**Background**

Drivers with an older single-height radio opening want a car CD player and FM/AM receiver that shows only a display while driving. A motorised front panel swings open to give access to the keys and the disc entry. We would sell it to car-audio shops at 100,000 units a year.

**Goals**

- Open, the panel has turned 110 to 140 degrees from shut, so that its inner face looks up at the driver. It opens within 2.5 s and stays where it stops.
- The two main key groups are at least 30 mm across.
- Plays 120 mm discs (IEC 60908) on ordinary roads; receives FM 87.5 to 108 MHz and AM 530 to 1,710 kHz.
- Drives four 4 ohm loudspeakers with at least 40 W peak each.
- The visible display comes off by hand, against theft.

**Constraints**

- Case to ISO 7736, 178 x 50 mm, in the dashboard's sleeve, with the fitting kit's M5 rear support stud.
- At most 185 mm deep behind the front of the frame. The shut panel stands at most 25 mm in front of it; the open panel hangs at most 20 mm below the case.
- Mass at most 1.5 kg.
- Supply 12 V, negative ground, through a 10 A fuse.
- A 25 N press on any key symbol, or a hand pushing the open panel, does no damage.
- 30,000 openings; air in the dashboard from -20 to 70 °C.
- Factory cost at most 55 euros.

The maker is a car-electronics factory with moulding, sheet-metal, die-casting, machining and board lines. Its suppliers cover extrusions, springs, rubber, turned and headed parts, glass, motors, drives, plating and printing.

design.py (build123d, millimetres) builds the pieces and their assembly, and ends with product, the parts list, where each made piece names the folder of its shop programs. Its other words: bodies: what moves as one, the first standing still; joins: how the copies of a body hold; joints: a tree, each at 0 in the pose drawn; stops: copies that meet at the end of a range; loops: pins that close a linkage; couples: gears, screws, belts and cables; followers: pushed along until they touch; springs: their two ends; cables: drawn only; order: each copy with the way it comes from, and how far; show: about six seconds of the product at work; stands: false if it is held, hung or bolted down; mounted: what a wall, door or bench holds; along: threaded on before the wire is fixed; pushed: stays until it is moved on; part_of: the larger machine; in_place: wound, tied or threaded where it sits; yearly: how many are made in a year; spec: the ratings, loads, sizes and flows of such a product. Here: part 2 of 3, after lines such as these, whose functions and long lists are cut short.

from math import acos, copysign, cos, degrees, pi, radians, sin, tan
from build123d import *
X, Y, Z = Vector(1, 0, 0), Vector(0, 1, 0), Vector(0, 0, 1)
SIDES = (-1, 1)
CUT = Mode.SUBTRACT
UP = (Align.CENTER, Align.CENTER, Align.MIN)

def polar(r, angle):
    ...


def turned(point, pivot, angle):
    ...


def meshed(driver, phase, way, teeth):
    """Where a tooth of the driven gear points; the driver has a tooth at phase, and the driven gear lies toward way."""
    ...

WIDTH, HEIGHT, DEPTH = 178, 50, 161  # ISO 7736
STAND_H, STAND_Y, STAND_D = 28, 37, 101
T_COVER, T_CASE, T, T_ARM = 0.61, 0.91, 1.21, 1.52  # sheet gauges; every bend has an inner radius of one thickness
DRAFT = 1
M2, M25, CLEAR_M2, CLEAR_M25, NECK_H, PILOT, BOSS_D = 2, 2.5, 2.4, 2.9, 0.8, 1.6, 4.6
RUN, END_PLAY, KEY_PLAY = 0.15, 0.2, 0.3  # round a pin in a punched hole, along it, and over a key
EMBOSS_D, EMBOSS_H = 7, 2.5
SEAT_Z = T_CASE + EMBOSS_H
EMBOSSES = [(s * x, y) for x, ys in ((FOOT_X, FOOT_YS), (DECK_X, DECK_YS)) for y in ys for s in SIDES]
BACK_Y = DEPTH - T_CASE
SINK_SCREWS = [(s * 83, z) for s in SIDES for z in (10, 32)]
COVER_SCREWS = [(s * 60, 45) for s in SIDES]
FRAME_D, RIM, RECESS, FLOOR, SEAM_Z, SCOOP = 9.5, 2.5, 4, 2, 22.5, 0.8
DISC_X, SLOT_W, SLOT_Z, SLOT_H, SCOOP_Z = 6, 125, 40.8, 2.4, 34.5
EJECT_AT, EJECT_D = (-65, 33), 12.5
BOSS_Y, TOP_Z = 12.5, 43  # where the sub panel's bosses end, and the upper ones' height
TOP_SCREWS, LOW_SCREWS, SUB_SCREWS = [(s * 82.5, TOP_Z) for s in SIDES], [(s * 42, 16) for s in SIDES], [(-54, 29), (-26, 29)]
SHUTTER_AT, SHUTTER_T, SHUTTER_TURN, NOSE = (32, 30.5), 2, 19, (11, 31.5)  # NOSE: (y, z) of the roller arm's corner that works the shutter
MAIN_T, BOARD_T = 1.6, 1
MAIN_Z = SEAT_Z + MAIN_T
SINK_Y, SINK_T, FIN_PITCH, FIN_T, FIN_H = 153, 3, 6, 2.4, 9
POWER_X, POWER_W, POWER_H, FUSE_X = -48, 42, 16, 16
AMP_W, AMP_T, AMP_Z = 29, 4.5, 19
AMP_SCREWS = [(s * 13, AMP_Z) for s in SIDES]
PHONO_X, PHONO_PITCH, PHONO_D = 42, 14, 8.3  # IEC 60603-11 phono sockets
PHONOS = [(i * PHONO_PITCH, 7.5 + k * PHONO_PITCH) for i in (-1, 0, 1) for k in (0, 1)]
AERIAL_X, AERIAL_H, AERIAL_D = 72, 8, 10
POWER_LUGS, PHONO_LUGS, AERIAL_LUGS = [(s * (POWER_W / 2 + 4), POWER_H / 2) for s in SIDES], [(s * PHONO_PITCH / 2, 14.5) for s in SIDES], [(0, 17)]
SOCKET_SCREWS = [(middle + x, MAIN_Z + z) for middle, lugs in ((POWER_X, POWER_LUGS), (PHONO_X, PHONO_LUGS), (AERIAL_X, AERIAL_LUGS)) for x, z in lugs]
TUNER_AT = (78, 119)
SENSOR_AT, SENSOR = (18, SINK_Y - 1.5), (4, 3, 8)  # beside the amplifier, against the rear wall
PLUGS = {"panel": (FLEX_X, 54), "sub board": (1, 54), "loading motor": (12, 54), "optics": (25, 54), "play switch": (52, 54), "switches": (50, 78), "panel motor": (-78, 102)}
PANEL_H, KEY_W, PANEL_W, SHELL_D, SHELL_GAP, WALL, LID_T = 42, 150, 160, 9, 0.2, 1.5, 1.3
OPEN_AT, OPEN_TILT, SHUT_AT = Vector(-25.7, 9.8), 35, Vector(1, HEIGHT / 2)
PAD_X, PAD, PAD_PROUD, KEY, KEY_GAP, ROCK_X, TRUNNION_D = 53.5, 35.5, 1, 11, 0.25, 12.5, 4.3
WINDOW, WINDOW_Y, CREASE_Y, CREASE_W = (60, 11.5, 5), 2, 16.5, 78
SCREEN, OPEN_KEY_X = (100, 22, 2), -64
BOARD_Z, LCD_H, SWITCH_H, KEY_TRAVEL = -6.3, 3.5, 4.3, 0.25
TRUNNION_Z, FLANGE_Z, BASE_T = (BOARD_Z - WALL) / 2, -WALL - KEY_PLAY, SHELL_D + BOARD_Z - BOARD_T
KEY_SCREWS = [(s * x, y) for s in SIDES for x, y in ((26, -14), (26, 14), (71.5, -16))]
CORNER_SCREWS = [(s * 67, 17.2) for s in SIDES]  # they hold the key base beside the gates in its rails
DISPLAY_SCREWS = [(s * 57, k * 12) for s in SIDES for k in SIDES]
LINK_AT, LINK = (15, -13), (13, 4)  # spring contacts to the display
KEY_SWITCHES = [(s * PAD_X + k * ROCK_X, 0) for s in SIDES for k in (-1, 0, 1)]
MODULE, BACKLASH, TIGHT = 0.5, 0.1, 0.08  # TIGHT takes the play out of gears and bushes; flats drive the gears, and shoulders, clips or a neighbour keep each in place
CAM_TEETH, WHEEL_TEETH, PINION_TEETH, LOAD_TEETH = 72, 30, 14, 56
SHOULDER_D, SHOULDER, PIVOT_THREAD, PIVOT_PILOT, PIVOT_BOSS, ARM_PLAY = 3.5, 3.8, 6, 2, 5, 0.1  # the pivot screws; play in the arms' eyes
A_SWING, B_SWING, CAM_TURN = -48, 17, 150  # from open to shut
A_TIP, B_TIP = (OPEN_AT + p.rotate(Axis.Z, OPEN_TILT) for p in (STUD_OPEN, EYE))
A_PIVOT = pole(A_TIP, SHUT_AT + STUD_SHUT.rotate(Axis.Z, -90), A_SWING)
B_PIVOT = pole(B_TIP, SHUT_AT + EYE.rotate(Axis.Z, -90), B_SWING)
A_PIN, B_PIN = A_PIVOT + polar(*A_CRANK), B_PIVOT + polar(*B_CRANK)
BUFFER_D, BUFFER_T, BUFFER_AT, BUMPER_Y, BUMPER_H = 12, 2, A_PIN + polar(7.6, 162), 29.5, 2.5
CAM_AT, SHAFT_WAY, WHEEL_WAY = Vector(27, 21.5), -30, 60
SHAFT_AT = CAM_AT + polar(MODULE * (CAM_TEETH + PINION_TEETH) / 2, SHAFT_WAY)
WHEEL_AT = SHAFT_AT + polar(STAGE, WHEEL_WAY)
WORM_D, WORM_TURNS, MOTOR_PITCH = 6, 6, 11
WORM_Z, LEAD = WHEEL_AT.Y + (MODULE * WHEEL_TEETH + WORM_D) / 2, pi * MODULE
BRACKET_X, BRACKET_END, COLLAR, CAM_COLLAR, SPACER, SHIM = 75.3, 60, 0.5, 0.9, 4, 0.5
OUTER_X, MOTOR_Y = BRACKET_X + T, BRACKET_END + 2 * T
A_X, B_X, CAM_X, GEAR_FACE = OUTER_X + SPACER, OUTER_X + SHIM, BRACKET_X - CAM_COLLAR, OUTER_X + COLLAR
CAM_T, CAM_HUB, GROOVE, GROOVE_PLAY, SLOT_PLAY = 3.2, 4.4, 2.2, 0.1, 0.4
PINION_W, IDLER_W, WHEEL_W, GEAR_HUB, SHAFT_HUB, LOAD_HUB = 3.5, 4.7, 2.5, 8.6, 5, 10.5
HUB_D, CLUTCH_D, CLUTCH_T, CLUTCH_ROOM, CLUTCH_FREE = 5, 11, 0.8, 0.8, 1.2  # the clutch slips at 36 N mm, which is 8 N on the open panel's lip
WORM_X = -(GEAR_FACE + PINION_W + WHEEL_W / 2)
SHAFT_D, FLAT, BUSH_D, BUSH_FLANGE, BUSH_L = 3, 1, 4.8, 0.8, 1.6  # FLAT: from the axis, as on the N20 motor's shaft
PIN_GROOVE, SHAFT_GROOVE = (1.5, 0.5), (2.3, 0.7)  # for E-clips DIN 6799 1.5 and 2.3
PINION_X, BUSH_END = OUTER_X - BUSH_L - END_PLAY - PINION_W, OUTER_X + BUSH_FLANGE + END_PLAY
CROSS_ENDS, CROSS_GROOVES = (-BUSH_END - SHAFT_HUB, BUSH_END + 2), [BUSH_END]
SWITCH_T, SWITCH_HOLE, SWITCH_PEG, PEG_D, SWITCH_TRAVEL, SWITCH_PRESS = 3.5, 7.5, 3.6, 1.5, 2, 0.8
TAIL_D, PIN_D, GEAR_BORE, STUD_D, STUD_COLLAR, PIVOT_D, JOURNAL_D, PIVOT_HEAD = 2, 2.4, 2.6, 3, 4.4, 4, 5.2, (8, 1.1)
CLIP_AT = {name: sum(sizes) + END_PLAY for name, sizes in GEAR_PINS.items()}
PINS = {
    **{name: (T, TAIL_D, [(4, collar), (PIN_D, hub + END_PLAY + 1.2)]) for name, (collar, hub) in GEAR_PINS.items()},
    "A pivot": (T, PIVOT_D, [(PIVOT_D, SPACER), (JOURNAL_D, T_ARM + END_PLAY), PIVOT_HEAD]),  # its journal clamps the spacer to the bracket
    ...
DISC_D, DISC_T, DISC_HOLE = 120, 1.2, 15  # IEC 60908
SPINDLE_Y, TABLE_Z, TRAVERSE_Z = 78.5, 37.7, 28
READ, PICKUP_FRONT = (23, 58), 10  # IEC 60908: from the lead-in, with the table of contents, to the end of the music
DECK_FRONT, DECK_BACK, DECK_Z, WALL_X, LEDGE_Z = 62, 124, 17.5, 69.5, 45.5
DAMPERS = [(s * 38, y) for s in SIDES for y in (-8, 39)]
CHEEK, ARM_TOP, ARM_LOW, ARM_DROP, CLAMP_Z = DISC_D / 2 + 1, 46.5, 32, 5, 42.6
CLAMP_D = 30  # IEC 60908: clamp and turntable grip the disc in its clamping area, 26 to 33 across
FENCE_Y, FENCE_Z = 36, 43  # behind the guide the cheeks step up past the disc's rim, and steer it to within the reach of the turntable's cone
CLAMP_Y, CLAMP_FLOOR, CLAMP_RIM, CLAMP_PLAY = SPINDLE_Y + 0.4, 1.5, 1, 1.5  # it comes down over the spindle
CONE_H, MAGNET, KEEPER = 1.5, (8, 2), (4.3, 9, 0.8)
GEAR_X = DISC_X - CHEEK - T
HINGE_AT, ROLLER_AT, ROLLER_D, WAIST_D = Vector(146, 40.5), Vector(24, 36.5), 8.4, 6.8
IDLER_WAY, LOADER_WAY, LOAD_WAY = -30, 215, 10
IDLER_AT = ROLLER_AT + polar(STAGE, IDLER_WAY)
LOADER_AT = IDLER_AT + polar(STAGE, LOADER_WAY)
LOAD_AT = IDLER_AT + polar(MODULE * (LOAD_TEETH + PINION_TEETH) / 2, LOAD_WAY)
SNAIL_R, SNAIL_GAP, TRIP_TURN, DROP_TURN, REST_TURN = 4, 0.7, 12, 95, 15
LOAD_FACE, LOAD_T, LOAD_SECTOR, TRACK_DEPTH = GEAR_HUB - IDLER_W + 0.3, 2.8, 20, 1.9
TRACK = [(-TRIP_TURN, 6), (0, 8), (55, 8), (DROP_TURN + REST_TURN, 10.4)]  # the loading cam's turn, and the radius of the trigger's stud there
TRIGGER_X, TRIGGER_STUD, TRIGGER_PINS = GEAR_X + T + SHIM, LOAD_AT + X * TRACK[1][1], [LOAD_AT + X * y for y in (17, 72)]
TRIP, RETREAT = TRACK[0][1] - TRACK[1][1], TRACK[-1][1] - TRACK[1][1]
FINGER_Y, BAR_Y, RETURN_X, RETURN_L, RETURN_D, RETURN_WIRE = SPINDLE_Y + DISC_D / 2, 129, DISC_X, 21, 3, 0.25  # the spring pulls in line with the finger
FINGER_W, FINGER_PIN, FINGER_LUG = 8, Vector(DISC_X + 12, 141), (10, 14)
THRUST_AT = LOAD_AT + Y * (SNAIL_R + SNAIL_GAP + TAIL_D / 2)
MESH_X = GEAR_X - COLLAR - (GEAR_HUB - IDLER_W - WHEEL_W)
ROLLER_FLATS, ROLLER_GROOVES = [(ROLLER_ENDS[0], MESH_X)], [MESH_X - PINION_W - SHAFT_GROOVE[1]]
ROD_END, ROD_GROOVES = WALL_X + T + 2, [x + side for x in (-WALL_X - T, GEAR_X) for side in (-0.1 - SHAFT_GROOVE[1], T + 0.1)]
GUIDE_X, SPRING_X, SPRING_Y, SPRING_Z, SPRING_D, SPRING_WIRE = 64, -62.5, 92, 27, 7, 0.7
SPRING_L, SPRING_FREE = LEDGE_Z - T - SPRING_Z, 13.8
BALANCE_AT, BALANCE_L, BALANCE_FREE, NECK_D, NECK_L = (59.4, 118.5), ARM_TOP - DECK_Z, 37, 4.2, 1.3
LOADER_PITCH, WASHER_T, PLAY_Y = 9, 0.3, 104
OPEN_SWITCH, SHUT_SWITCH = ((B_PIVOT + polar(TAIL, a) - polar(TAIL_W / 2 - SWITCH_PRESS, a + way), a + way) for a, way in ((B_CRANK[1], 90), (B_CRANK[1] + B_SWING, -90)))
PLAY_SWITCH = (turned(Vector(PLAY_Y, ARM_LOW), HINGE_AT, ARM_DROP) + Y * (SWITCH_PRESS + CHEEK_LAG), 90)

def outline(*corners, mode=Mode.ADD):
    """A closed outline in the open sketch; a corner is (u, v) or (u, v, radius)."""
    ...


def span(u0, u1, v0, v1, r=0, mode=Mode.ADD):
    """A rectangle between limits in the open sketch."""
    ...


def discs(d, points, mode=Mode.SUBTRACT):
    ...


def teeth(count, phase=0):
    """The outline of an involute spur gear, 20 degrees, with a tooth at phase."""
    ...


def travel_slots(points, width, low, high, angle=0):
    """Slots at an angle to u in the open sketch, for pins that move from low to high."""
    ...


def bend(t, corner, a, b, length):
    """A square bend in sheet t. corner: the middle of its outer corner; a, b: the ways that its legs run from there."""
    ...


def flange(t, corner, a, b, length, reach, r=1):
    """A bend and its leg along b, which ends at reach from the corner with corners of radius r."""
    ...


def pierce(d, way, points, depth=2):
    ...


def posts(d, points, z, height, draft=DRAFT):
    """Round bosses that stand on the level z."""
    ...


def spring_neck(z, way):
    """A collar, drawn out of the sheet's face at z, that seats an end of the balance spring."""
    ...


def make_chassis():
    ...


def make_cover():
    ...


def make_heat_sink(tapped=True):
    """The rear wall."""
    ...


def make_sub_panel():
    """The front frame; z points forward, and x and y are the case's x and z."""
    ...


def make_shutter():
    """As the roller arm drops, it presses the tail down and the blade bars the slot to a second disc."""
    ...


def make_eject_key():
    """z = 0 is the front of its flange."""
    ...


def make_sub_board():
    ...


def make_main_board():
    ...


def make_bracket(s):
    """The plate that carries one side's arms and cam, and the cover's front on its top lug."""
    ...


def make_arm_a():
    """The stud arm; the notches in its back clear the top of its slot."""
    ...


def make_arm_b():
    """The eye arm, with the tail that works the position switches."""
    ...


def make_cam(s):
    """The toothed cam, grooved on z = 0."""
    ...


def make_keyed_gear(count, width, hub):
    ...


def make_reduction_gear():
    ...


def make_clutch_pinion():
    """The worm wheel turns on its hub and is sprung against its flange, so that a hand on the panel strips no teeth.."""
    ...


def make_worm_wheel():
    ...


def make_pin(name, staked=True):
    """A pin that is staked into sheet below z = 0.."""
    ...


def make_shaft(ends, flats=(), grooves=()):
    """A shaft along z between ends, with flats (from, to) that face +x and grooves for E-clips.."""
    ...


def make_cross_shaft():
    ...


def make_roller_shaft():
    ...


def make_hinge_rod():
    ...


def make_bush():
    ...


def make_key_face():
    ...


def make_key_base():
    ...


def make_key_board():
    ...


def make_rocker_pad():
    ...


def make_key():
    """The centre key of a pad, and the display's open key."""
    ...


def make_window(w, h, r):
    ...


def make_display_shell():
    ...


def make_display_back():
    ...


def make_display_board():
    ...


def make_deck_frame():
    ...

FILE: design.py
def make_roller_arm():
    """Carries the feed roller under the disc and the clamp over it. Lowered, its fork and cheeks leave clamp and disc room to float."""
    fork, front, back, (ry, rz, _) = CLAMP_Y - 8.5, 92, HINGE_AT.X + 4, ROLLER_AT
    with BuildPart() as arm:
        with BuildSketch(Plane.XY.offset(ARM_TOP)) as plate:
            outline(*[(DISC_X + s * x, y, r) for s in SIDES for x, y, r in [(21, fork, 2), (28, front, 3), (CHEEK - T, front, 0), (CHEEK - T, back, 0)][::-s]])
            with BuildSketch(mode=CUT), Locations((DISC_X, CLAMP_Y)):
                Circle(CLAMP_D / 2 + 3.2 + CLAMP_PLAY)  # under the back of the clamp's rim
                Rectangle(2 * CLAMP_D, 15, mode=CUT)
                Rectangle(2 * CLAMP_D, CLAMP_D, align=(Align.CENTER, Align.MAX), mode=CUT)
                Circle(CLAMP_D / 2 + CLAMP_PLAY)
            fillet([v for v in plate.vertices() if (Vector(v) - Vector(DISC_X, CLAMP_Y)).length < CLAMP_D / 2 + 5.5 and v.Y < front], 0.6)
            span(RETURN_X - 2.5, RETURN_X + 2.5, BAR_Y - RETURN_L, BAR_Y + 5, 0.8, CUT)
            discs(2, [(RETURN_X, BAR_Y - RETURN_L - 3)])
            discs(STUD_D, [FINGER_PIN])
        extrude(amount=T)
        for s in SIDES:
            x = DISC_X + s * CHEEK
            bend(T, (x + s * T, (front + back) / 2, ARM_TOP + T), -s * X, -Z, back - front)
            low = [(17, 19.5, 2), (33, 19.5, 2), (42, SPRING_Z + T, 2), (BAR_Y, SPRING_Z + T, 2)] if s < 0 else [(*NOSE, 1), (30, NOSE[1], 2), (40, ARM_LOW, 2), (120, ARM_LOW, 2)]
            with BuildSketch(Plane.YZ.offset(x)):
                outline((low[0][0], 40.5, 2), *low, (back, 36, 2), (back, ARM_TOP - T), (front, ARM_TOP - T), (front, 41.4, 1), (62, 41.4, 2), (56, FENCE_Z, 2), (FENCE_Y, FENCE_Z, 0.6), (FENCE_Y, 40.5, 0.6))
                discs(SHAFT_D + RUN, [HINGE_AT])
                discs(BUSH_D, [ROLLER_AT])
                span(ry - SHAFT_D / 2 - 0.1, ry + SHAFT_D / 2 + 0.1, rz, HEIGHT, mode=CUT)  # the roller drops in here, and its bush locks it
                if s < 0:
                    discs(TAIL_D, [IDLER_AT, LOAD_AT])
                    discs(4.2, [LOADER_AT])
                    discs(1.8, [LOADER_AT + X * k * LOADER_PITCH / 2 for k in SIDES])
                    discs(STUD_D, TRIGGER_PINS)
                    travel_slots([TRIGGER_STUD], STUD_COLLAR + 2 * SLOT_PLAY, TRIP, RETREAT)
            extrude(amount=T, dir=s * X)
        flange(T, (GEAR_X + T, SPRING_Y, SPRING_Z - T), Z, -X, 7, 11)
        pierce(2, Z, [(SPRING_X, SPRING_Y, SPRING_Z)])
        spring_neck(ARM_TOP, -1)
    return arm.part


def make_trigger():
    """The arriving disc pushes its finger back, and its stud turns the loading cam into mesh; the cam then draws the finger clear of the rim."""
    t, top, back, (y, z, _) = T_ARM, ARM_TOP - SHIM, FINGER_Y - T_ARM, TRIGGER_STUD
    slot, edge, end = (PIVOT_D + RUN, -RETREAT - 2 * GROOVE_PLAY, -TRIP), DISC_X + FINGER_W / 2, FINGER_PIN.Y + FINGER_LUG[1] / 2
    left, right = (FINGER_PIN.X + s * FINGER_LUG[0] / 2 for s in SIDES)
    with BuildPart() as trigger:
        with BuildSketch(Plane.YZ.offset(TRIGGER_X)):
            outline((y - 3.8, z + 4.5, 1), (y - 3.8, z - 4.5, 1), (back, z - 4.5, 2), (back, top - 2 * t), (BAR_Y, top - 2 * t), (BAR_Y, z + 4.5, 2))
            discs(STUD_D, [TRIGGER_STUD])
            travel_slots(TRIGGER_PINS, *slot)
        extrude(amount=t)
        bend(t, (TRIGGER_X, (BAR_Y + back) / 2, top), X, -Z, back - BAR_Y)
        with BuildSketch(Plane.XY.offset(top)):
            outline((TRIGGER_X + 2 * t, BAR_Y), (right, BAR_Y, 2), (right, end, 2), (left, end, 2), (left, back - t, 1), (edge, back - t, 1), (edge, back), (TRIGGER_X + 2 * t, back))
            travel_slots([FINGER_PIN], *slot, 90)
            discs(2, [(RETURN_X, BAR_Y + 3.5)])
        extrude(amount=-t)
        flange(t, (DISC_X, FINGER_Y + t, top), -Y, -Z, FINGER_W, 7.5)
    return trigger.part


def make_roller():
    """Waisted, so that it touches only the disc's rim."""
    half = CHEEK + T - BUSH_L - 0.4
    with BuildPart() as roller:
        with BuildSketch(Plane.XZ):
            outline((SHAFT_D / 2, -half), (ROLLER_D / 2, -half), (WAIST_D / 2, 0), (ROLLER_D / 2, half), (SHAFT_D / 2, half))
        revolve(axis=Axis.Z)
    return roller.part


def make_disc_guide():
    """A ribbed trough over the roller; its front edge leads the disc in."""
    low, half, top = SLOT_Z + DISC_T / 2, 59.5, LEDGE_Z + WALL
    with BuildPart() as guide:
        with BuildSketch(Plane.XY.offset(LEDGE_Z)):
            span(-half, half, -8, 8, 2)
        extrude(amount=low - LEDGE_Z, taper=3)
        chamfer(guide.edges().group_by(Axis.Z)[0], 1)
        with BuildSketch(Plane.XY.offset(LEDGE_Z)):
            span(-GUIDE_X - 4, GUIDE_X + 4, -8, 8, 2)
            discs(CLEAR_M2, [(s * GUIDE_X, 0) for s in SIDES])
        extrude(amount=WALL)
        with BuildSketch(Plane.XY.offset(top)):
            with GridLocations(19.4, 0, 6, 1):
                RectangleRounded(18.2, 12.6, 1)
        extrude(amount=low + WALL - top, taper=3, mode=CUT)
    return guide.part

def make_loading_cam():
    """Its toothless rim faces the idler while the disc is fed, for however long; once tripped, its snail lowers the roller arm. z points to the case's -x."""
    reach = (turned(LOAD_AT, HINGE_AT, ARM_DROP) - THRUST_AT).length - TAIL_D / 2
    rise = [polar(SNAIL_R * (reach / SNAIL_R) ** (k / 10), -90 - DROP_TURN * k / 10) for k in range(11)]
    end, back, pitch, mesh = -100 - DROP_TURN - REST_TURN, LOAD_FACE, 360 / LOAD_TEETH, LOAD_WAY + 180
    first = mesh + (meshed(PINION_TEETH, IDLER_PHASE, LOAD_WAY, LOAD_TEETH) - mesh) % pitch
    with BuildPart() as cam:
        with BuildSketch(Plane.XY.offset(back)):
            add(teeth(LOAD_TEETH, -first))
            outline((0, 0), *[polar(40, pitch * (1 - k * LOAD_SECTOR) / 2 - first) for k in range(3)], mode=Mode.INTERSECT)
            Circle(MODULE * (LOAD_TEETH / 2 - 1.6))
        extrude(amount=LOAD_T)
        for (a, r), (b, s) in zip(TRACK, TRACK[1:]):
            with BuildSketch(Plane.XY.offset(back)):
                SlotArc(Edge.make_three_point_arc(*[polar(r + (s - r) * k / 2 + GROOVE_PLAY, -a - (b - a) * k / 2) for k in range(3)]), STUD_D + 2 * GROOVE_PLAY)
            extrude(amount=TRACK_DEPTH, dir=Z, mode=CUT)
        posts(5.5, [(0, 0)], back, -back)
        with BuildSketch(Plane.XY.offset(back + LOAD_T)):
            with BuildLine():
                Spline(*rise)
                RadiusArc(rise[-1], polar(reach, end), reach)
                Polyline(polar(reach, end), (0, 0), rise[0])
            make_face()
            Circle(SNAIL_R)
            outline((0, 0), *[p * (1 - 1.7 / p.length) for p in rise[2:]], polar(reach - WALL, end + 8), mode=CUT)  # cored out
            Circle(2.75)
        extrude(amount=LOAD_HUB - back - LOAD_T)
        Hole(GEAR_BORE / 2)
    return cam.part

def make_clamp():
    """Hangs in the roller arm, centred by its cone, until the disc lifts it free; the turntable's magnet then pulls on its steel keeper."""
    high = ARM_TOP + T - CLAMP_Z
    with BuildPart() as clamp:
        posts(CLAMP_D, [(0, 0)], high, -high)
        chamfer(clamp.edges().group_by(Axis.Z)[0], 0.8)  # leads a warped disc under it
        posts(CLAMP_D + 2 * CLAMP_PLAY - 0.2, [(0, 0)], high, -CLAMP_PLAY, 45)
        posts(CLAMP_D + 6, [(0, 0)], high, CLAMP_RIM, 0)
        with BuildSketch(Plane.XY.offset(high + CLAMP_RIM)):
            Circle(CLAMP_D / 2 - 1.4)
        extrude(amount=CLAMP_FLOOR - high - CLAMP_RIM, taper=DRAFT, mode=CUT)
        Hole(DISC_HOLE / 2 - 0.7, 0.5)  # centres it on the turntable's cone
        posts(KEEPER[1] + 2.4, [(0, 0)], CLAMP_FLOOR, KEEPER[2], 0)
        pierce(KEEPER[1] + 0.15, Z, [(0, 0, CLAMP_FLOOR + KEEPER[2])], KEEPER[2])
    return clamp.part


# ---------------------------------------------------------------- bought parts

def block(x0, x1, y0, y1, z0, z1, mode=Mode.ADD):
    with Locations(((x0 + x1) / 2, (y0 + y1) / 2, (z0 + z1) / 2)):
        Box(abs(x1 - x0), abs(y1 - y0), abs(z1 - z0), mode=mode)


def make_box(w, d, h):
    with BuildPart() as box:
        Box(w, d, h, align=UP)
    return box.part


def make_screw(d, length, head_d, head_h, tip=0.3, shoulder=0):
    """A pan head screw with a cross recess."""
    with BuildPart() as screw:
        Cylinder(head_d / 2, head_h, align=UP)
        fillet(screw.edges().group_by(Axis.Z)[-1], head_h / 2)
        with BuildSketch(Plane.XY.offset(head_h)):
            Rectangle(head_d / 2, d / 4)
            Rectangle(d / 4, head_d / 2)
        extrude(amount=-head_h * 0.6, mode=CUT)
        posts(d, [(0, 0)], 0, -length, 0)
        chamfer(screw.edges().group_by(Axis.Z)[0], tip)
        if shoulder:
            posts(SHOULDER_D, [(0, 0)], 0, -shoulder, 0)
    return screw.part


def make_ring(bore, outside, thick):
    with BuildPart() as ring:
        Cylinder(outside / 2, thick, align=UP)
        Hole(bore / 2)
    return ring.part


def make_push_ring(d, outside):
    with BuildPart() as ring:
        Cylinder(outside / 2, 0.3, align=UP)
        posts(d + 2.6, [(0, 0)], 0.3, 1, 45)
        Hole(d / 2 - 0.02)
    return ring.part


def make_clutch_spring():
    """A curved washer at its free height."""
    t, r = 0.25, 5
    with BuildPart() as washer:
        with BuildSketch(Plane.XZ):
            with BuildLine():
                for z in (0, t):
                    ThreePointArc((-r, z), (0, CLUTCH_FREE - t + z), (r, z))
                for s in SIDES:
                    Line((s * r, 0), (s * r, t))
            make_face()
        extrude(amount=r, both=True)
        Cylinder(r - 0.05, 3, mode=Mode.INTERSECT)
        Hole(HUB_D / 2 + 0.15)
    return washer.part


def make_bumper():
    with BuildPart() as bumper:
        posts(8, [(0, 0)], 0, -BUMPER_H, 14.5)
    return bumper.part


def make_clip(groove, outside, thick):
    with BuildPart() as clip:
        with BuildSketch():
            Circle(outside / 2)
            Circle(groove / 2, mode=CUT)
            span(0, outside, -0.42 * groove, 0.42 * groove, mode=CUT)
        extrude(amount=thick)
    return clip.part


def make_panel_motor():
    with BuildPart() as motor:
        with BuildSketch():
            Circle(7.75)
            Rectangle(12, 16, mode=Mode.INTERSECT)
        extrude(amount=-27)
        posts(4, [(0, 0)], 0, 1.6, 0)
        pierce(1.56, Z, [(0, 0, 0)], 6)
        pierce(1.6, Z, [(0, k * MOTOR_PITCH / 2, 0) for k in SIDES], 2.4)
        for k in SIDES:
            block(-0.9, 0.9, k * 4.8, k * 5.2, -27, -30)
    return motor.part


def make_worm():
    """The motor's shaft and its single-start worm; at its middle, the groove lies toward +x."""
    middle, r, flank = MOTOR_Y - WHEEL_AT.X, WORM_D / 2, tan(radians(20))
    start, half = middle - WORM_TURNS * LEAD / 2, (LEAD + 2 * BACKLASH) / 4
    with BuildSketch(Plane.XZ) as gap:
        outline(*[(r + h, k * (half + h * flank)) for h, k in ((-1.25 * MODULE, -1), (1.2 * MODULE, -1), (1.2 * MODULE, 1), (-1.25 * MODULE, 1))])
    groove = sweep(gap.sketch, Helix(LEAD, LEAD, r), is_frenet=True)
    with BuildPart() as worm:
        posts(2 * (r + MODULE), [(0, 0)], start, WORM_TURNS * LEAD, 0)
        for k in range(-1, WORM_TURNS + 1):
            add(Pos(0, 0, start + k * LEAD) * groove, mode=CUT)
        posts(1.5, [(0, 0)], -5.9, start + 6, 0)
    return worm.part


def make_loading_motor():
    with BuildPart() as motor:
        block(-6, 6, -5, 5, 0, -9)
        with BuildSketch():
            Circle(6)
            Rectangle(13, 10, mode=Mode.INTERSECT)
        extrude(amount=-24)
        posts(4, [(0, 0)], 0, 0.8, 0)
        pierce(SHAFT_D + 0.06, Z, [(0, 0, 0)], 4.6)
        pierce(1.6, Z, [(k * LOADER_PITCH / 2, 0, 0) for k in SIDES], 2)
        for k in SIDES:
            block(k * 3.8, k * 4.2, -0.9, 0.9, -24, -27)
    return motor.part


def make_tact_body():
    with BuildPart() as body:
        block(-3, 3, -3, 3, 0, 3.5)
        for k in SIDES:
            block(k * 1.9, k * 2.6, -4.5, 4.5, 0, 0.3)
        pierce(3.7, Z, [(0, 0, 3.5)], 0.8 + KEY_TRAVEL)
    return body.part


def make_rod(d, z0, z1):
    with BuildPart() as rod:
        posts(d, [(0, 0)], z0, z1 - z0, 0)
    return rod.part


def make_switch_body():
    """A detector switch; the free tip of its plunger is at x = 0."""
    with BuildPart() as body:
        block(-10, -SWITCH_TRAVEL, -3.5, 3.5, 0, SWITCH_T)
        block(-9.5, -8, -5, 5, 1.6, 1.9)  # solder lugs
        posts(PEG_D, [(-SWITCH_PEG, 0)], 0, -1, 0)
        pierce(2.1, Z, [(-SWITCH_HOLE, 0, 0)], 4)
        pierce(2.1, X, [(-SWITCH_TRAVEL, 0, SWITCH_T / 2)], 3.5)
    return body.part


def make_plunger():
    with BuildPart() as plunger:
        with BuildSketch(Plane.YZ):
            discs(2, [(0, SWITCH_T / 2)], Mode.ADD)
        extrude(amount=-3.5)
        fillet(plunger.edges().group_by(Axis.X)[-1], 0.4)
    return plunger.part


def make_traverse():
    """The optical unit's plate with its spindle motor, sled motor, guide rails and servo board; its origin is on the spindle."""
    with BuildPart() as unit:
        with BuildSketch():
            span(-44, 44, -14, 64.5, 4)
            span(-16, 16, READ[0] - PICKUP_FRONT, READ[1] + 4, mode=CUT)
        extrude(amount=1)
        posts(24, [(0, 0)], 0, -7, 0)
        posts(6, [(0, 0)], 1, 4, 0)
        pierce(2.06, Z, [(0, 0, 5)], 8)
        posts(3, DAMPERS, 0, -4, 0)
        for y in (READ[0] - PICKUP_FRONT - 2, READ[1] + 4):
            block(-15, 15, y, y + 2, 0, -4)
        with BuildSketch(Plane.XZ.offset(PICKUP_FRONT - READ[0])):
            discs(2, [(k * 11, -2) for k in SIDES], Mode.ADD)
        extrude(amount=READ[0] - PICKUP_FRONT - READ[1] - 4)
        block(18, 30, 10, 36, 0, -7)
        block(-31, -18, 0, 34, 0, -3)
    return unit.part


def make_turntable():
    top = TABLE_Z - TRAVERSE_Z
    with BuildPart() as table:
        posts(CLAMP_D, [(0, 0)], top, -2, 0)
        posts(DISC_HOLE, [(0, 0)], top, CONE_H, 45)
        posts(2, [(0, 0)], top, -top - 2.9, 0)
        pierce(MAGNET[0] + 0.15, Z, [(0, 0, top + CONE_H)], MAGNET[1])
    return table.part


def make_pickup():
    """Its origin is under the lens."""
    with BuildPart() as pickup:
        block(-15, 15, -PICKUP_FRONT, 4, -5, 4)
        posts(6, [(0, 0)], 4, TABLE_Z - TRAVERSE_Z - 5.7, 0)
        pierce(2.1, Y, [(k * 11, 0, -2) for k in SIDES], 13)
    return pickup.part


def make_damper():
    high = TRAVERSE_Z - DECK_Z
    with BuildPart() as damper:
        posts(11, [(0, 0)], 0, high, 10)
        posts(6, [(0, 0)], 0, -T, 0)
        posts(7.2, [(0, 0)], -T, -1.3, 30)  # the lip that buttons it into the deck
        pierce(2.7, Z, [(0, 0, high)], 4.5)
    return damper.part


def make_power_socket():
    """16 ways and the holder of a mini blade fuse; its origin is on the board, at the heat sink's inner face."""
    with BuildPart() as socket:
        block(-POWER_W / 2, POWER_W / 2, -12, 8, 0, POWER_H)
        for x, z in POWER_LUGS:
            block(x - 4, x + 4, -5, 0, z - 3, z + 3)
        pierce(PILOT, Y, [(x, 0, z) for x, z in POWER_LUGS], 5)
        block(-19.5, 11, -2, 8, 1.5, POWER_H - 1.5, CUT)
        with Locations(Plane.XZ.shift_origin((-4.25, 0, POWER_H / 2))), GridLocations(3.5, 5, 8, 2):
            Box(0.6, 1.8, 10)
        with Locations((FUSE_X, 0, POWER_H / 2)):
            block(-2.1, 2.1, 3.5, 8, -5.7, 5.7, CUT)
            for k in SIDES:
                block(-0.38, 0.38, -4.2, 3.5, k * 2.65, k * 5.45, CUT)
    return socket.part


def make_fuse():
    """ISO 8820-3 mini blade."""
    with BuildPart() as fuse:
        block(-1.9, 1.9, -5.45, 5.45, 7.5, 16.3)
        for k in SIDES:
            block(-0.4, 0.4, k * 2.65, k * 5.45, 0, 7.5)
    return fuse.part


def make_amplifier():
    with BuildPart() as chip:
        block(-AMP_W / 2, AMP_W / 2, -AMP_T, 0, 4.5, 20.2)
        block(-12.3, 12.3, -7, -3, 0, 4.5)  # two rows of leads
        pierce(3, Y, [(x, 0, z - MAIN_Z) for x, z in AMP_SCREWS], 5)
    return chip.part


def make_tuner():
    """The screening can stands on its two earth pins."""
    with BuildPart() as tuner:
        block(-5, 5, -23, 23, 1, 26)
        posts(1.8, [(0, k * 12.5) for k in SIDES], 0, 1, 0)
    return tuner.part


def make_jacks(points, d, bore, lugs):
    """A block of coaxial sockets; its origin is on the board, at the heat sink's inner face."""
    xs, zs = zip(*points, *lugs)
    with BuildPart() as jacks:
        block(min(xs) - 6, max(xs) + 6, -8, 0, 0, max(zs) + 6)
        pierce(PILOT, Y, [(x, 0, z) for x, z in lugs], 5)
        with BuildSketch(Plane.XZ):
            discs(d, points, Mode.ADD)
            discs(bore, points)
        extrude(amount=-11)
    return jacks.part


# ---------------------------------------------------------------- places

CASE = Pos(0, 0, STAND_H)
FRONT = CASE * Plane.XZ.location
PANEL = CASE * Pos(0, OPEN_AT.X, OPEN_AT.Y) * Rot(OPEN_TILT, 0, 0)
DISPLAY = PANEL * Pos(0, 0, -2 * SHELL_D - SHELL_GAP) * Rot(180, 0, 0)
MAIN = CASE * Pos(0, 0, MAIN_Z)
OPTICS = CASE * Pos(DISC_X, SPINDLE_Y, TRAVERSE_Z)
WHEEL_PHASE = meshed(WHEEL_TEETH, 0, WHEEL_WAY, PINION_TEETH)
WORM_PHASE = (WHEEL_PHASE - 90) * WHEEL_TEETH
IDLER_PHASE = meshed(PINION_TEETH, 0, IDLER_WAY, WHEEL_TEETH)
LOADER_PHASE = meshed(WHEEL_TEETH, IDLER_PHASE, LOADER_WAY, PINION_TEETH)


def across(x, at=Vector(), way=1, turn=0):
    """A place on an axis across the case, at (y, z): its z points along way * X, and its x is turned up from +Y."""
    return CASE * Plane((x, at.X, at.Y), (0, cos(radians(turn)), sin(radians(turn))), (way, 0, 0)).location


def behind(x, y, z, way=1):
    """A place whose z points along way * Y."""
    return CASE * Plane((x, y, z), X, way * Y).location


def spot(place, *point):
    return list((place * Pos(*point)).position) if point else list(place.position)


def toward(place, *way):
    return list(Vector(spot(place, *way)) - place.position)


SWITCH_PLACES = [across(OUTER_X, OPEN_SWITCH[0], 1, OPEN_SWITCH[1]), across(OUTER_X, SHUT_SWITCH[0], 1, SHUT_SWITCH[1]), across(WALL_X, PLAY_SWITCH[0], -1, PLAY_SWITCH[1])]
TACT_PLACES = [*[PANEL * Pos(*p, BOARD_Z) for p in KEY_SWITCHES], DISPLAY * Pos(OPEN_KEY_X, 0, BOARD_Z), FRONT * Pos(*EJECT_AT, -BOSS_Y)]
PANEL_MOTOR, LOADER = behind(WORM_X, MOTOR_Y, WORM_Z, -1), across(GEAR_X + T, LOADER_AT, -1)
CLIPPED = {"Cam pin": [across(s * BRACKET_X, CAM_AT, -s) for s in SIDES], "Gear pin": [across(-OUTER_X, WHEEL_AT, -1), across(GEAR_X, IDLER_AT, -1)], "Loading pin": [across(GEAR_X, LOAD_AT, -1)]}
A_PIVOTS, B_PIVOTS, BUFFERS = ([across(s * OUTER_X, at, s) for s in SIDES] for at in (A_PIVOT, B_PIVOT, BUFFER_AT))
TRIGGER_GUIDES = [*[across(GEAR_X + T, at) for at in TRIGGER_PINS], CASE * Pos(FINGER_PIN + Z * ARM_TOP) * Rot(180, 0, 0)]
CLUTCH, RETURN = across(-GEAR_FACE, WHEEL_AT, -1, WHEEL_PHASE), behind(RETURN_X, BAR_Y - RETURN_L, ARM_TOP - SHIM / 2)
SHAFT_CLIPS = [(HINGE_AT, ROD_GROOVES, 180), (SHAFT_AT, CROSS_GROOVES, 180), (ROLLER_AT, ROLLER_GROOVES, 0)]

if __name__ == "__main__":
    pins = {name: make_pin(name) for name in PINS}
    arm_a, arm_b, bush, pinion = make_arm_a(), make_arm_b(), make_bush(), make_keyed_gear(PINION_TEETH, PINION_W, PINION_W)
    pad, key, damper, switch_body, plunger, tact_body, tact_button = make_rocker_pad(), make_key(), make_damper(), make_switch_body(), make_plunger(), make_tact_body(), make_rod(3.5, 2.7, SWITCH_H)
    short_screw, deck_screw = (make_screw(M2, length, 4, 1.6) for length in (4, 5))
    screw, amp_screw = (make_screw(M25, length, 5, 2.1) for length in (5, 10))
    motor_screw, tapping, pivot_screw = make_screw(1.6, 3, 3.2, 1.3), make_screw(2, 7, 3.8, 1.66, 0.7), make_screw(M25, SHOULDER + PIVOT_THREAD, 4.8, 1.2, 0.8, SHOULDER)
    small_clip, large_clip = make_clip(PIN_GROOVE[0], 4, 0.4), make_clip(SHAFT_GROOVE[0], 6, 0.6)
    spacer, shim, washer = make_ring(4.3, 8, SPACER), make_ring(PIVOT_D, 8, SHIM), make_ring(1.7, 4, WASHER_T)
    buffer, bumper, diodes = make_ring(PIVOT_D, BUFFER_D, BUFFER_T), make_bumper(), make_box(2, 2.1, 1)
    assembly = Compound(children=[
        CASE * make_chassis(),  # Chassis-1
        CASE * make_cover(),  # Top cover-1
        behind(0, SINK_Y, 0) * make_heat_sink(),  # Heat sink-1
        FRONT * make_sub_panel(),  # Sub panel-1
        FRONT * Pos(*EJECT_AT, -RECESS - FLOOR - KEY_PLAY) * make_eject_key(),  # Eject key-1
        FRONT * Pos(*SHUTTER_AT, -BOSS_Y - END_PLAY / 2) * make_shutter(),  # Shutter-1

        FRONT * Pos(0, 0, -BOSS_Y - BOARD_T) * make_sub_board(),  # Sub board-1
        CASE * Pos(0, 0, SEAT_Z) * make_main_board(),  # Main board-1
        MAIN * Pos(0, SINK_Y) * make_amplifier(),  # Amplifier-1
        MAIN * Pos(POWER_X, SINK_Y) * make_power_socket(),  # Power socket-1
        behind(POWER_X + FUSE_X, SINK_Y - 4, MAIN_Z + POWER_H / 2) * make_fuse(),  # Fuse-1
        MAIN * Pos(PHONO_X, SINK_Y) * make_jacks(PHONOS, PHONO_D, 3.2, PHONO_LUGS),  # Phono sockets-1
        MAIN * Pos(AERIAL_X, SINK_Y) * make_jacks([(0, AERIAL_H)], AERIAL_D, 8, AERIAL_LUGS),  # Aerial socket-1
        MAIN * Pos(*TUNER_AT) * make_tuner(),  # Tuner-1
        MAIN * Pos(*SENSOR_AT) * make_box(*SENSOR),  # Wall sensor-1
        CASE * make_bracket(-1),  # Left bracket-1
        CASE * make_bracket(1),  # Right bracket-1
        *[across(s * (A_X + T_ARM / 2) - T_ARM / 2) * arm_a for s in SIDES],  # Stud arm
        *[across(s * (B_X + T_ARM / 2) - T_ARM / 2) * arm_b for s in SIDES],  # Eye arm
        across(-CAM_X, CAM_AT) * make_cam(-1),  # Left cam-1
        across(CAM_X, CAM_AT) * make_cam(1),  # Right cam-1
        *[place * pins["A pivot"] for place in A_PIVOTS],  # A pivot
        *[place * spacer for place in A_PIVOTS],  # Spacer
        *[place * pins["B pivot"] for place in B_PIVOTS + BUFFERS + TRIGGER_GUIDES],  # B pivot
        *[place * shim for place in B_PIVOTS + TRIGGER_GUIDES[::2]],  # Shim
        *[place * buffer for place in BUFFERS],  # Buffer
        *[CASE * Pos(s * (A_X + T_ARM / 2), BUMPER_Y, T_CASE) * Rot(180, 0, 0) * bumper for s in SIDES],  # Bumper
        *[place * pins["Cam pin"] for place in CLIPPED["Cam pin"]],  # Cam pin
        *[place * pins["Gear pin"] for place in CLIPPED["Gear pin"]],  # Gear pin
        *[place * pins["Loading pin"] for place in CLIPPED["Loading pin"]],  # Loading pin

        *[place * Pos(0, 0, CLIP_AT[name]) * small_clip for name in CLIPPED for place in CLIPPED[name]],  # Pin clip
        *[across(s * A_X, at, -s) * pins["Long stud"] for at in (A_PIN, A_TIP) for s in SIDES],  # Long stud
        across(TRIGGER_X, TRIGGER_STUD, -1) * pins["Long stud"],  # Long stud-5
        *[across(s * B_X, B_PIN, -s) * pins["Short stud"] for s in SIDES],  # Short stud
        across(-WALL_X, THRUST_AT) * pins["Thrust stud"],  # Thrust stud-1
        *[across(s * (KEY_W / 2 + SHOULDER), B_TIP, s) * pivot_screw for s in SIDES],  # Pivot screw
        behind(SHUTTER_AT[0], BOSS_Y + SHOULDER, SHUTTER_AT[1]) * pivot_screw,  # Pivot screw-3
        across(0, SHAFT_AT, 1, 180) * make_cross_shaft(),  # Cross shaft-1
        *[across(s * OUTER_X, SHAFT_AT, s) * bush for s in SIDES],  # Bush
        *[across(DISC_X + s * (CHEEK + T), ROLLER_AT, s) * bush for s in SIDES],  # Bush
        *[across(s * PINION_X, SHAFT_AT, s, 180) * pinion for s in SIDES],  # Pinion
        across(MESH_X, ROLLER_AT, -1) * pinion,  # Pinion-3
        across(MESH_X, LOADER_AT, -1, LOADER_PHASE) * pinion,  # Pinion-4
        across(MESH_X - PINION_W, LOADER_AT, -1) * make_push_ring(SHAFT_D, 9.7),  # Push-on ring-1
        across(-BUSH_END, SHAFT_AT, -1, 180) * make_keyed_gear(WHEEL_TEETH, WHEEL_W, SHAFT_HUB),  # Shaft gear-1
        CLUTCH * make_clutch_pinion(),  # Clutch pinion-1
        CLUTCH * Pos(0, 0, PINION_W) * make_worm_wheel(),  # Worm wheel-1
        CLUTCH * Pos(0, 0, PINION_W + WHEEL_W + (CLUTCH_ROOM - CLUTCH_FREE) / 2) * make_clutch_spring(),  # Clutch spring-1
        CLUTCH * Pos(0, 0, PINION_W + WHEEL_W + CLUTCH_ROOM) * make_push_ring(HUB_D, 11.5),  # Clutch ring-1
        across(GEAR_X - COLLAR - GEAR_HUB, IDLER_AT, 1, IDLER_PHASE) * make_reduction_gear(),  # Reduction gear-1
        PANEL_MOTOR * make_panel_motor(),  # Panel motor-1
        PANEL_MOTOR * Rot(0, 0, -WORM_PHASE - 90) * make_worm(),  # Worm-1
        *[place * switch_body for place in SWITCH_PLACES],  # Position switch
        *[place * Pos(-pressed, 0) * plunger for place, pressed in zip(SWITCH_PLACES, (SWITCH_PRESS, 0, 0))],  # Plunger
        *[place * Pos(-SWITCH_HOLE, 0) * pins["Switch rivet"] for place in SWITCH_PLACES],  # Switch rivet
        PANEL * make_key_face(),  # Key face-1
        PANEL * make_key_base(),  # Key base-1
        PANEL * Pos(0, 0, BOARD_Z - BOARD_T) * make_key_board(),  # Key board-1
        *[PANEL * Pos(s * PAD_X, 0) * pad for s in SIDES],  # Rocker pad
        *[PANEL * Pos(s * PAD_X, 0) * key for s in SIDES],  # Key
        DISPLAY * Pos(OPEN_KEY_X, 0) * key,  # Key-3
        PANEL * Pos(0, WINDOW_Y) * make_window(*WINDOW),  # Key window-1
        PANEL * Pos(0, WINDOW_Y, BOARD_Z) * make_box(WINDOW[0] + 4, WINDOW[1] + 4, LCD_H),  # Small LCD-1
        PANEL * Pos(*LINK_AT, BOARD_Z - BOARD_T) * Rot(180, 0, 0) * make_box(*LINK, 2 * BASE_T + SHELL_GAP),  # Spring contacts-1
        *[place * diodes for place in (PANEL * Pos(*LINK_AT, BOARD_Z), DISPLAY * Pos(LINK_AT[0], 15.5, BOARD_Z))],  # Clamp diodes
        *[place * tact_body for place in TACT_PLACES],  # Tact switch
        *[place * tact_button for place in TACT_PLACES],  # Tact button
        DISPLAY * make_display_shell(),  # Display shell-1
        DISPLAY * make_display_back(),  # Display back-1
        DISPLAY * Pos(0, 0, BOARD_Z - BOARD_T) * make_display_board(),  # Display board-1
        DISPLAY * make_window(*SCREEN),  # Display window-1
        DISPLAY * Pos(0, 0, BOARD_Z) * make_box(SCREEN[0] + 4, SCREEN[1] + 4, LCD_H),  # Main LCD-1
        CASE * make_deck_frame(),  # Deck frame-1
        CASE * make_roller_arm(),  # Roller arm-1
        CASE * make_trigger(),  # Trigger-1
        RETURN * make_ring(RETURN_D - 2 * RETURN_WIRE, RETURN_D, RETURN_L),  # Trigger spring-1
        across(0, HINGE_AT) * make_hinge_rod(),  # Hinge rod-1
        *[across(x + 0.05, at, 1, turn) * large_clip for at, grooves, turn in SHAFT_CLIPS for x in grooves],  # Shaft clip
        across(0, ROLLER_AT) * make_roller_shaft(),  # Roller shaft-1
        across(DISC_X, ROLLER_AT) * make_roller(),  # Roller-1
        CASE * Pos(0, ROLLER_AT.X) * make_disc_guide(),  # Disc guide-1
        across(GEAR_X - COLLAR, LOAD_AT, -1) * make_loading_cam(),  # Loading cam-1
        LOADER * make_loading_motor(),  # Loading motor-1
        across(GEAR_X + T, LOADER_AT, -1, LOADER_PHASE) * make_shaft((-4.5, 10), [(1, 10)]),  # Loading shaft-1
        CASE * Pos(DISC_X, CLAMP_Y, CLAMP_Z) * make_clamp(),  # Clamp-1
        CASE * Pos(DISC_X, CLAMP_Y, CLAMP_Z + CLAMP_FLOOR) * make_ring(*KEEPER),  # Keeper-1
        CASE * Pos(DISC_X, SPINDLE_Y, TABLE_Z + CONE_H - MAGNET[1]) * make_rod(MAGNET[0], 0, MAGNET[1]),  # Magnet-1
        CASE * Pos(SPRING_X, SPRING_Y, SPRING_Z) * make_ring(SPRING_D - 2 * SPRING_WIRE, SPRING_D, SPRING_L),  # Roller spring-1
        CASE * Pos(*BALANCE_AT, DECK_Z) * make_ring(SPRING_D - 2 * SPRING_WIRE, SPRING_D, BALANCE_L),  # Balance spring-1
        *[OPTICS * Pos(*p, DECK_Z - TRAVERSE_Z) * damper for p in DAMPERS],  # Damper
        OPTICS * make_traverse(),  # Optical unit-1
        OPTICS * make_turntable(),  # Turntable-1
        OPTICS * Pos(0, READ[0]) * make_pickup(),  # Pick-up-1
        *[CASE * Pos(x, y, EMBOSS_H) * Rot(180, 0, 0) * short_screw for x, y in EMBOSSES[:4]],  # Short screw
        *[CASE * Pos(s * GUIDE_X, ROLLER_AT.X, LEDGE_Z + WALL) * short_screw for s in SIDES],  # Short screw
        *[CASE * Pos(x, y, EMBOSS_H) * Rot(180, 0, 0) * deck_screw for x, y in EMBOSSES[4:]],  # Deck screw
        *[behind(x, DEPTH, z) * screw for x, z in SINK_SCREWS],  # Screw
        *[behind(x, BACK_Y + T_COVER, z) * screw for x, z in COVER_SCREWS],  # Screw
        *[behind(x, SINK_Y - AMP_T, z, -1) * amp_screw for x, z in AMP_SCREWS],  # Amplifier screw
        *[PANEL_MOTOR * Pos(0, k * MOTOR_PITCH / 2, T) * motor_screw for k in SIDES],  # Motor screw
        *[LOADER * Pos(k * LOADER_PITCH / 2, 0, T + WASHER_T) * motor_screw for k in SIDES],  # Motor screw
        *[LOADER * Pos(k * LOADER_PITCH / 2, 0, T) * washer for k in SIDES],  # Motor washer
        *[behind(x, BOSS_Y + t, z) * tapping for points, t in ((TOP_SCREWS, T), (LOW_SCREWS, T_CASE), (SUB_SCREWS, BOARD_T)) for x, z in points],  # Tapping screw
        *[place * Pos(*p, -SHELL_D) * Rot(180, 0, 0) * tapping for place, points in ((PANEL, KEY_SCREWS), (DISPLAY, DISPLAY_SCREWS)) for p in points],  # Tapping screw
        *[behind(x, SINK_Y + SINK_T, z) * tapping for x, z in SOCKET_SCREWS],  # Tapping screw
        *[PANEL * Pos(*p, -SHELL_D) * Rot(180, 0, 0) * tapping for p in CORNER_SCREWS],  # Tapping screw
        CASE * Pos(DISC_X, SPINDLE_Y, SLOT_Z - DISC_T / 2) * make_ring(DISC_HOLE, DISC_D, DISC_T),  # Disc-1
        Pos(0, STAND_Y + STAND_D / 2) * make_box(WIDTH - 4, STAND_D, STAND_H),  # Service stand-1
    ])


# ---------------------------------------------------------------- the product

def copies(piece, *numbers):
    return [f"{piece}-{n}" for n in numbers]


def ones(*pieces):
    return [f"{piece}-1" for piece in pieces]


def made(names, material, finish, **more):
    return {name: {"folder": name.lower().replace(" ", "_"), "material": material, "finish": finish, **more} for name in names}


def bought(names, what, material, finish, grams, **more):
    return {name: {"bought": what, "material": material, "finish": finish, "grams": grams, **more} for name in names}


def thread(d, pitch, start, end, male=False):
    return {"male": male, "d": d, "pitch": pitch, "from": start, "to": end}


def hinge(name, on, at, **more):
    """A hinge across the case, at (y, z)."""
    return {"name": name, "type": "hinge", "on": on, "moves": name, "at": spot(across(more.pop("x"), at)), "axis": [1, 0, 0], **more}


def slide(name, on, place, way, low, high, **more):
    return {"name": name, "type": "slide", "on": on, "moves": name, "at": spot(place), "axis": toward(place, *way), "range": [low, high], **more}


def gears(follows, drive, ratio, *between):
    return {"follows": follows, "drive": drive, "ratio": ratio, "between": list(between)}


def put(names, way=None, travel=20):
    return {"put": names if isinstance(names, list) else [names], **({"from": list(way), "travel": travel} if way else {})}


def group(name, *steps):
    return {"group": name, "steps": list(steps)}


def via(place, at, way, body="frame"):
    """A point of a cable, and its heading there, both in the place's coordinates."""
    return [body, spot(place, *at), toward(place, *way)]


def cores(count):
    """Where each core of a cable lies from its middle."""
    return [k - (count - 1) / 2 for k in range(count)]


def wire(d, colour, plug, shift, *points):
    """A lead that ends from above in a plug of the main board, shift from its middle."""
    return {"d": d, "finish": colour + " plastic", "through": [*points, via(MAIN, (PLUGS[plug][0] + shift, PLUGS[plug][1], 2.5), -Z)]}


def fit_switch(n, way):
    return put([f"Position switch-{n}", f"Plunger-{n}"], way), put(f"Switch rivet-{n}", way)

def side_groups(n, name, s):
    """One side of the panel drive; s points outward."""
    out = s * X
    return [
        group(f"{name} eye arm", put(f"Eye arm-{n}"), put(f"Short stud-{n}", -out)),
        group(f"{name} stud arm", put(f"Stud arm-{n}"), put(copies("Long stud", n, n + 2), -out)),
        group(f"{name} drive", put(f"{name.title()} bracket-1"), put(f"Bush-{n}", out), put(f"Cam pin-{n}", -out),
              *([put("Gear pin-1", out)] if s < 0 else [*fit_switch(1, out), *fit_switch(2, out)]),
              put(f"Buffer-{n}", out), put(f"B pivot-{n + 2}", out), put(f"Shim-{n}", out), put(f"@{name} eye arm", out), put(f"B pivot-{n}", out), put(f"Spacer-{n}", out), put(f"@{name} stud arm", out), put(f"A pivot-{n}", out),
              put(f"{name.title()} cam-1", -out), put(f"Pin clip-{n}", -Y, 5)),
    ]


LEFT_RIGHT = [(1, "left", -1), (2, "right", 1)]
KEY_UP, KEY_DOWN, SCREEN_UP, SCREEN_DOWN = toward(PANEL, 0, 0, 1), toward(PANEL, 0, 0, -1), toward(DISPLAY, 0, 0, 1), toward(DISPLAY, 0, 0, -1)
ROCK = degrees(KEY_TRAVEL / ROCK_X)
SHUT = CAM_TURN * CAM_TEETH / PINION_TEETH * WHEEL_TEETH / PINION_TEETH * WHEEL_TEETH  # degrees of the worm
LOWER, FEED = (DROP_TURN + REST_TURN) * LOAD_TEETH / PINION_TEETH * WHEEL_TEETH / PINION_TEETH, 1600  # degrees of the loading motor
ROCKED = [(n, f"{name} pad") for name, numbers in (("left", (1, 3)), ("right", (4, 6))) for n in numbers]
PRESSED = [("source key", "Key-1", 2, "panel"), ("enter key", "Key-2", 5, "panel"), ("open key", "Key-3", 7, "panel"), ("eject key", "Eject key-1", 8, "frame")]
POLES = [(-1, "black"), (1, "red")]
SENSED = [("open switch", "Eye arm-2", SWITCH_PRESS), ("shut switch", "Eye arm-2", 0), ("play switch", "Roller arm-1", 0)]

product = {
    "name": "Car CD player and FM/AM receiver with motorised panel",
    "yearly": 100000,
    "pieces": {
        **made(["Chassis", "Top cover", "Left bracket", "Right bracket", "Deck frame", "Roller arm", "Trigger"], "galvanised steel DX51D", "zinc steel"),
        **made(["Stud arm", "Eye arm"], "structural steel S355", "zinc steel"),
        **made(["Heat sink"], "aluminium A380", "aluminium"),
        **made(["Sub panel"], "ABS", "#b4b7bb plastic"),
        **made(["Key face", "Key base", "Display shell", "Display back"], "PC-ABS", "#c8cacd plastic"),
        **made(["Rocker pad", "Key", "Eject key"], "PC", "#c8cacd plastic"),
        **made(["Key window", "Display window"], "acrylic", "clear"),
        **made(["Left cam", "Right cam", "Reduction gear", "Clutch pinion", "Bush", "Disc guide", "Loading cam"], "acetal (POM)", "white plastic"),
        **made(["Clamp", "Shutter"], "ABS", "black plastic"),
        **made(["Pinion", "Shaft gear", "Worm wheel"], "PA6", "black plastic"),
        **made(PINS, "cold-heading steel C10C", "zinc steel", set=True),
        **made(["Cross shaft", "Roller shaft", "Hinge rod"], "free-cutting steel 11SMnPb30", "nickel"),
        **made(["Roller"], "silicone", "grey rubber"),
        **made(["Roller spring", "Balance spring", "Trigger spring"], "spring steel", "steel"),
        **made(["Main board", "Sub board", "Key board", "Display board"], "FR4", "green plastic"),
        **bought(["Amplifier"], "bridge amplifier chip TDA7850, 4 x 50 W, 25 leads", "PBT-GF30", "black plastic", 7),
        **bought(["Power socket"], "car audio socket, 16 ways, with fuse holder", "PBT-GF30", "black plastic", 14),
        **bought(["Fuse"], "mini blade fuse 10 A 32 V", "PA6", "red plastic", 0.6),
        **bought(["Phono sockets"], "block of six phono sockets", "PBT-GF30", "nickel", 16),
        **bought(["Aerial socket"], "aerial socket ISO 10599", "PBT-GF30", "nickel", 5),
        **bought(["Tuner"], "FM/AM tuner module 8 V", "steel", "zinc steel", 22),
        **bought(["Wall sensor"], "NTC thermistor 10 kohm, 4 x 3 x 8, with leads", "PBT-GF30", "black plastic", 0.2),
        **bought(["Small LCD"], "backlit LCD 64 x 16, 5 V", "glass", "#16364a plastic", 6),
        **bought(["Main LCD"], "backlit LCD 104 x 26, 5 V", "glass", "#16364a plastic", 16),
        **bought(["Spring contacts"], "spring contact connector, 6 ways", "PBT-GF30", "black plastic", 0.5),
        **bought(["Clamp diodes"], "clamp diode array, 5 lines, 5 V, SOT-363", "PBT-GF30", "black plastic", 0.01),
        **bought(["Tact switch", "Tact button"], "SMD tact switch, 6 square, 4.3 high, 2.6 N", "PA6", "black plastic", 0.1),

        **bought(["Position switch", "Plunger"], "detector switch 7 x 8 x 3.5 with locating peg, on after 0.4 of its 2 mm, 0.3 N, 30 V 0.1 A", "PBT-GF30", "black plastic", 0.05),
        **bought(["Panel motor"], PANEL_MOTOR_NAME := "DC motor 050 with worm, 12 V 6000 rpm", "steel", "zinc steel", 15, threads=[thread(1.6, 0.35, [0, k * MOTOR_PITCH / 2, 0], [0, k * MOTOR_PITCH / 2, -2.4]) for k in SIDES]),
        **bought(["Worm"], PANEL_MOTOR_NAME, "brass", "brass", 3),
        **bought(["Loading motor"], LOADER_NAME := "N20 gear motor with closed gearbox, 12 V 200 rpm", "steel", "zinc steel", 8.5, threads=[thread(1.6, 0.35, [k * LOADER_PITCH / 2, 0, 0], [k * LOADER_PITCH / 2, 0, -1.5]) for k in SIDES]),
        **bought(["Loading shaft"], LOADER_NAME, "steel", "steel", 0.7),
        **bought(["Optical unit"], OPTICS_NAME := "CD traverse unit with pick-up, spindle motor, sled motor and servo, 8 V", "steel", "zinc steel", 85),
        **bought(["Turntable", "Pick-up"], OPTICS_NAME, "PBT-GF30", "black plastic", 8),
        **bought(["Damper"], "oil-filled rubber damper 11 x 10.5", "rubber", "black rubber", 1),
        **bought(["Pivot screw"], "shouldered tapping screw 2.5 x 6, shoulder 3.5 x 3.8, case-hardened", "steel", "zinc steel", 0.6, threads=[thread(M25, -1.1, [0, 0, -SHOULDER], [0, 0, -SHOULDER - PIVOT_THREAD], True)]),
        **bought(["Spacer"], "round spacer, bore 4.3, outside 8, 4 long", "brass", "brass", 1.2),
        **bought(["Shim"], "shim ring 4 x 8 x 0.5, steel, DIN 988", "steel", "steel", 0.15),
        **bought(["Push-on ring"], "toothed push-on ring for a 3 mm shaft", "spring steel", "blackened steel", 0.15),
        **bought(["Clutch ring"], "toothed push-on ring for a 5 mm shaft", "spring steel", "blackened steel", 0.2),
        **bought(["Clutch spring"], "curved spring washer 5.3 x 10 x 0.25, 1.2 high, 23 N at 0.8", "spring steel", "blackened steel", 0.1, flexible=True),
        **bought(["Buffer"], "rubber washer 4 x 12 x 2, 70 Shore A", "rubber EPDM", "black rubber", 0.25),
        **bought(["Disc"], "compact disc 120 x 1.2", "PC", "chrome", 16, prop=True),
        **bought(["Service stand"], "service stand block", "ABS", "#cfcfcf plastic", 480, prop=True),
        # The machine screws come with a locking patch against the car's shaking; the standard names don't say so
        **{name: {"bought": what} for name, what in {"Short screw": "ISO7045 M2x4", "Deck screw": "ISO7045 M2x5", "Screw": "ISO7045 M2.5x5", "Amplifier screw": "ISO7045 M2.5x10", "Motor screw": "ISO7045 M1.6x3",
                                                    "Motor washer": "ISO7089 M1.6", "Tapping screw": "TAPPING 2x7", "Pin clip": "DIN6799 1.5", "Shaft clip": "DIN6799 2.3", "Magnet": "MAGNET 8x2",
                                                    "Keeper": "ISO7089 M4", "Bumper": "FOOT 8x2.5"}.items()},
    },
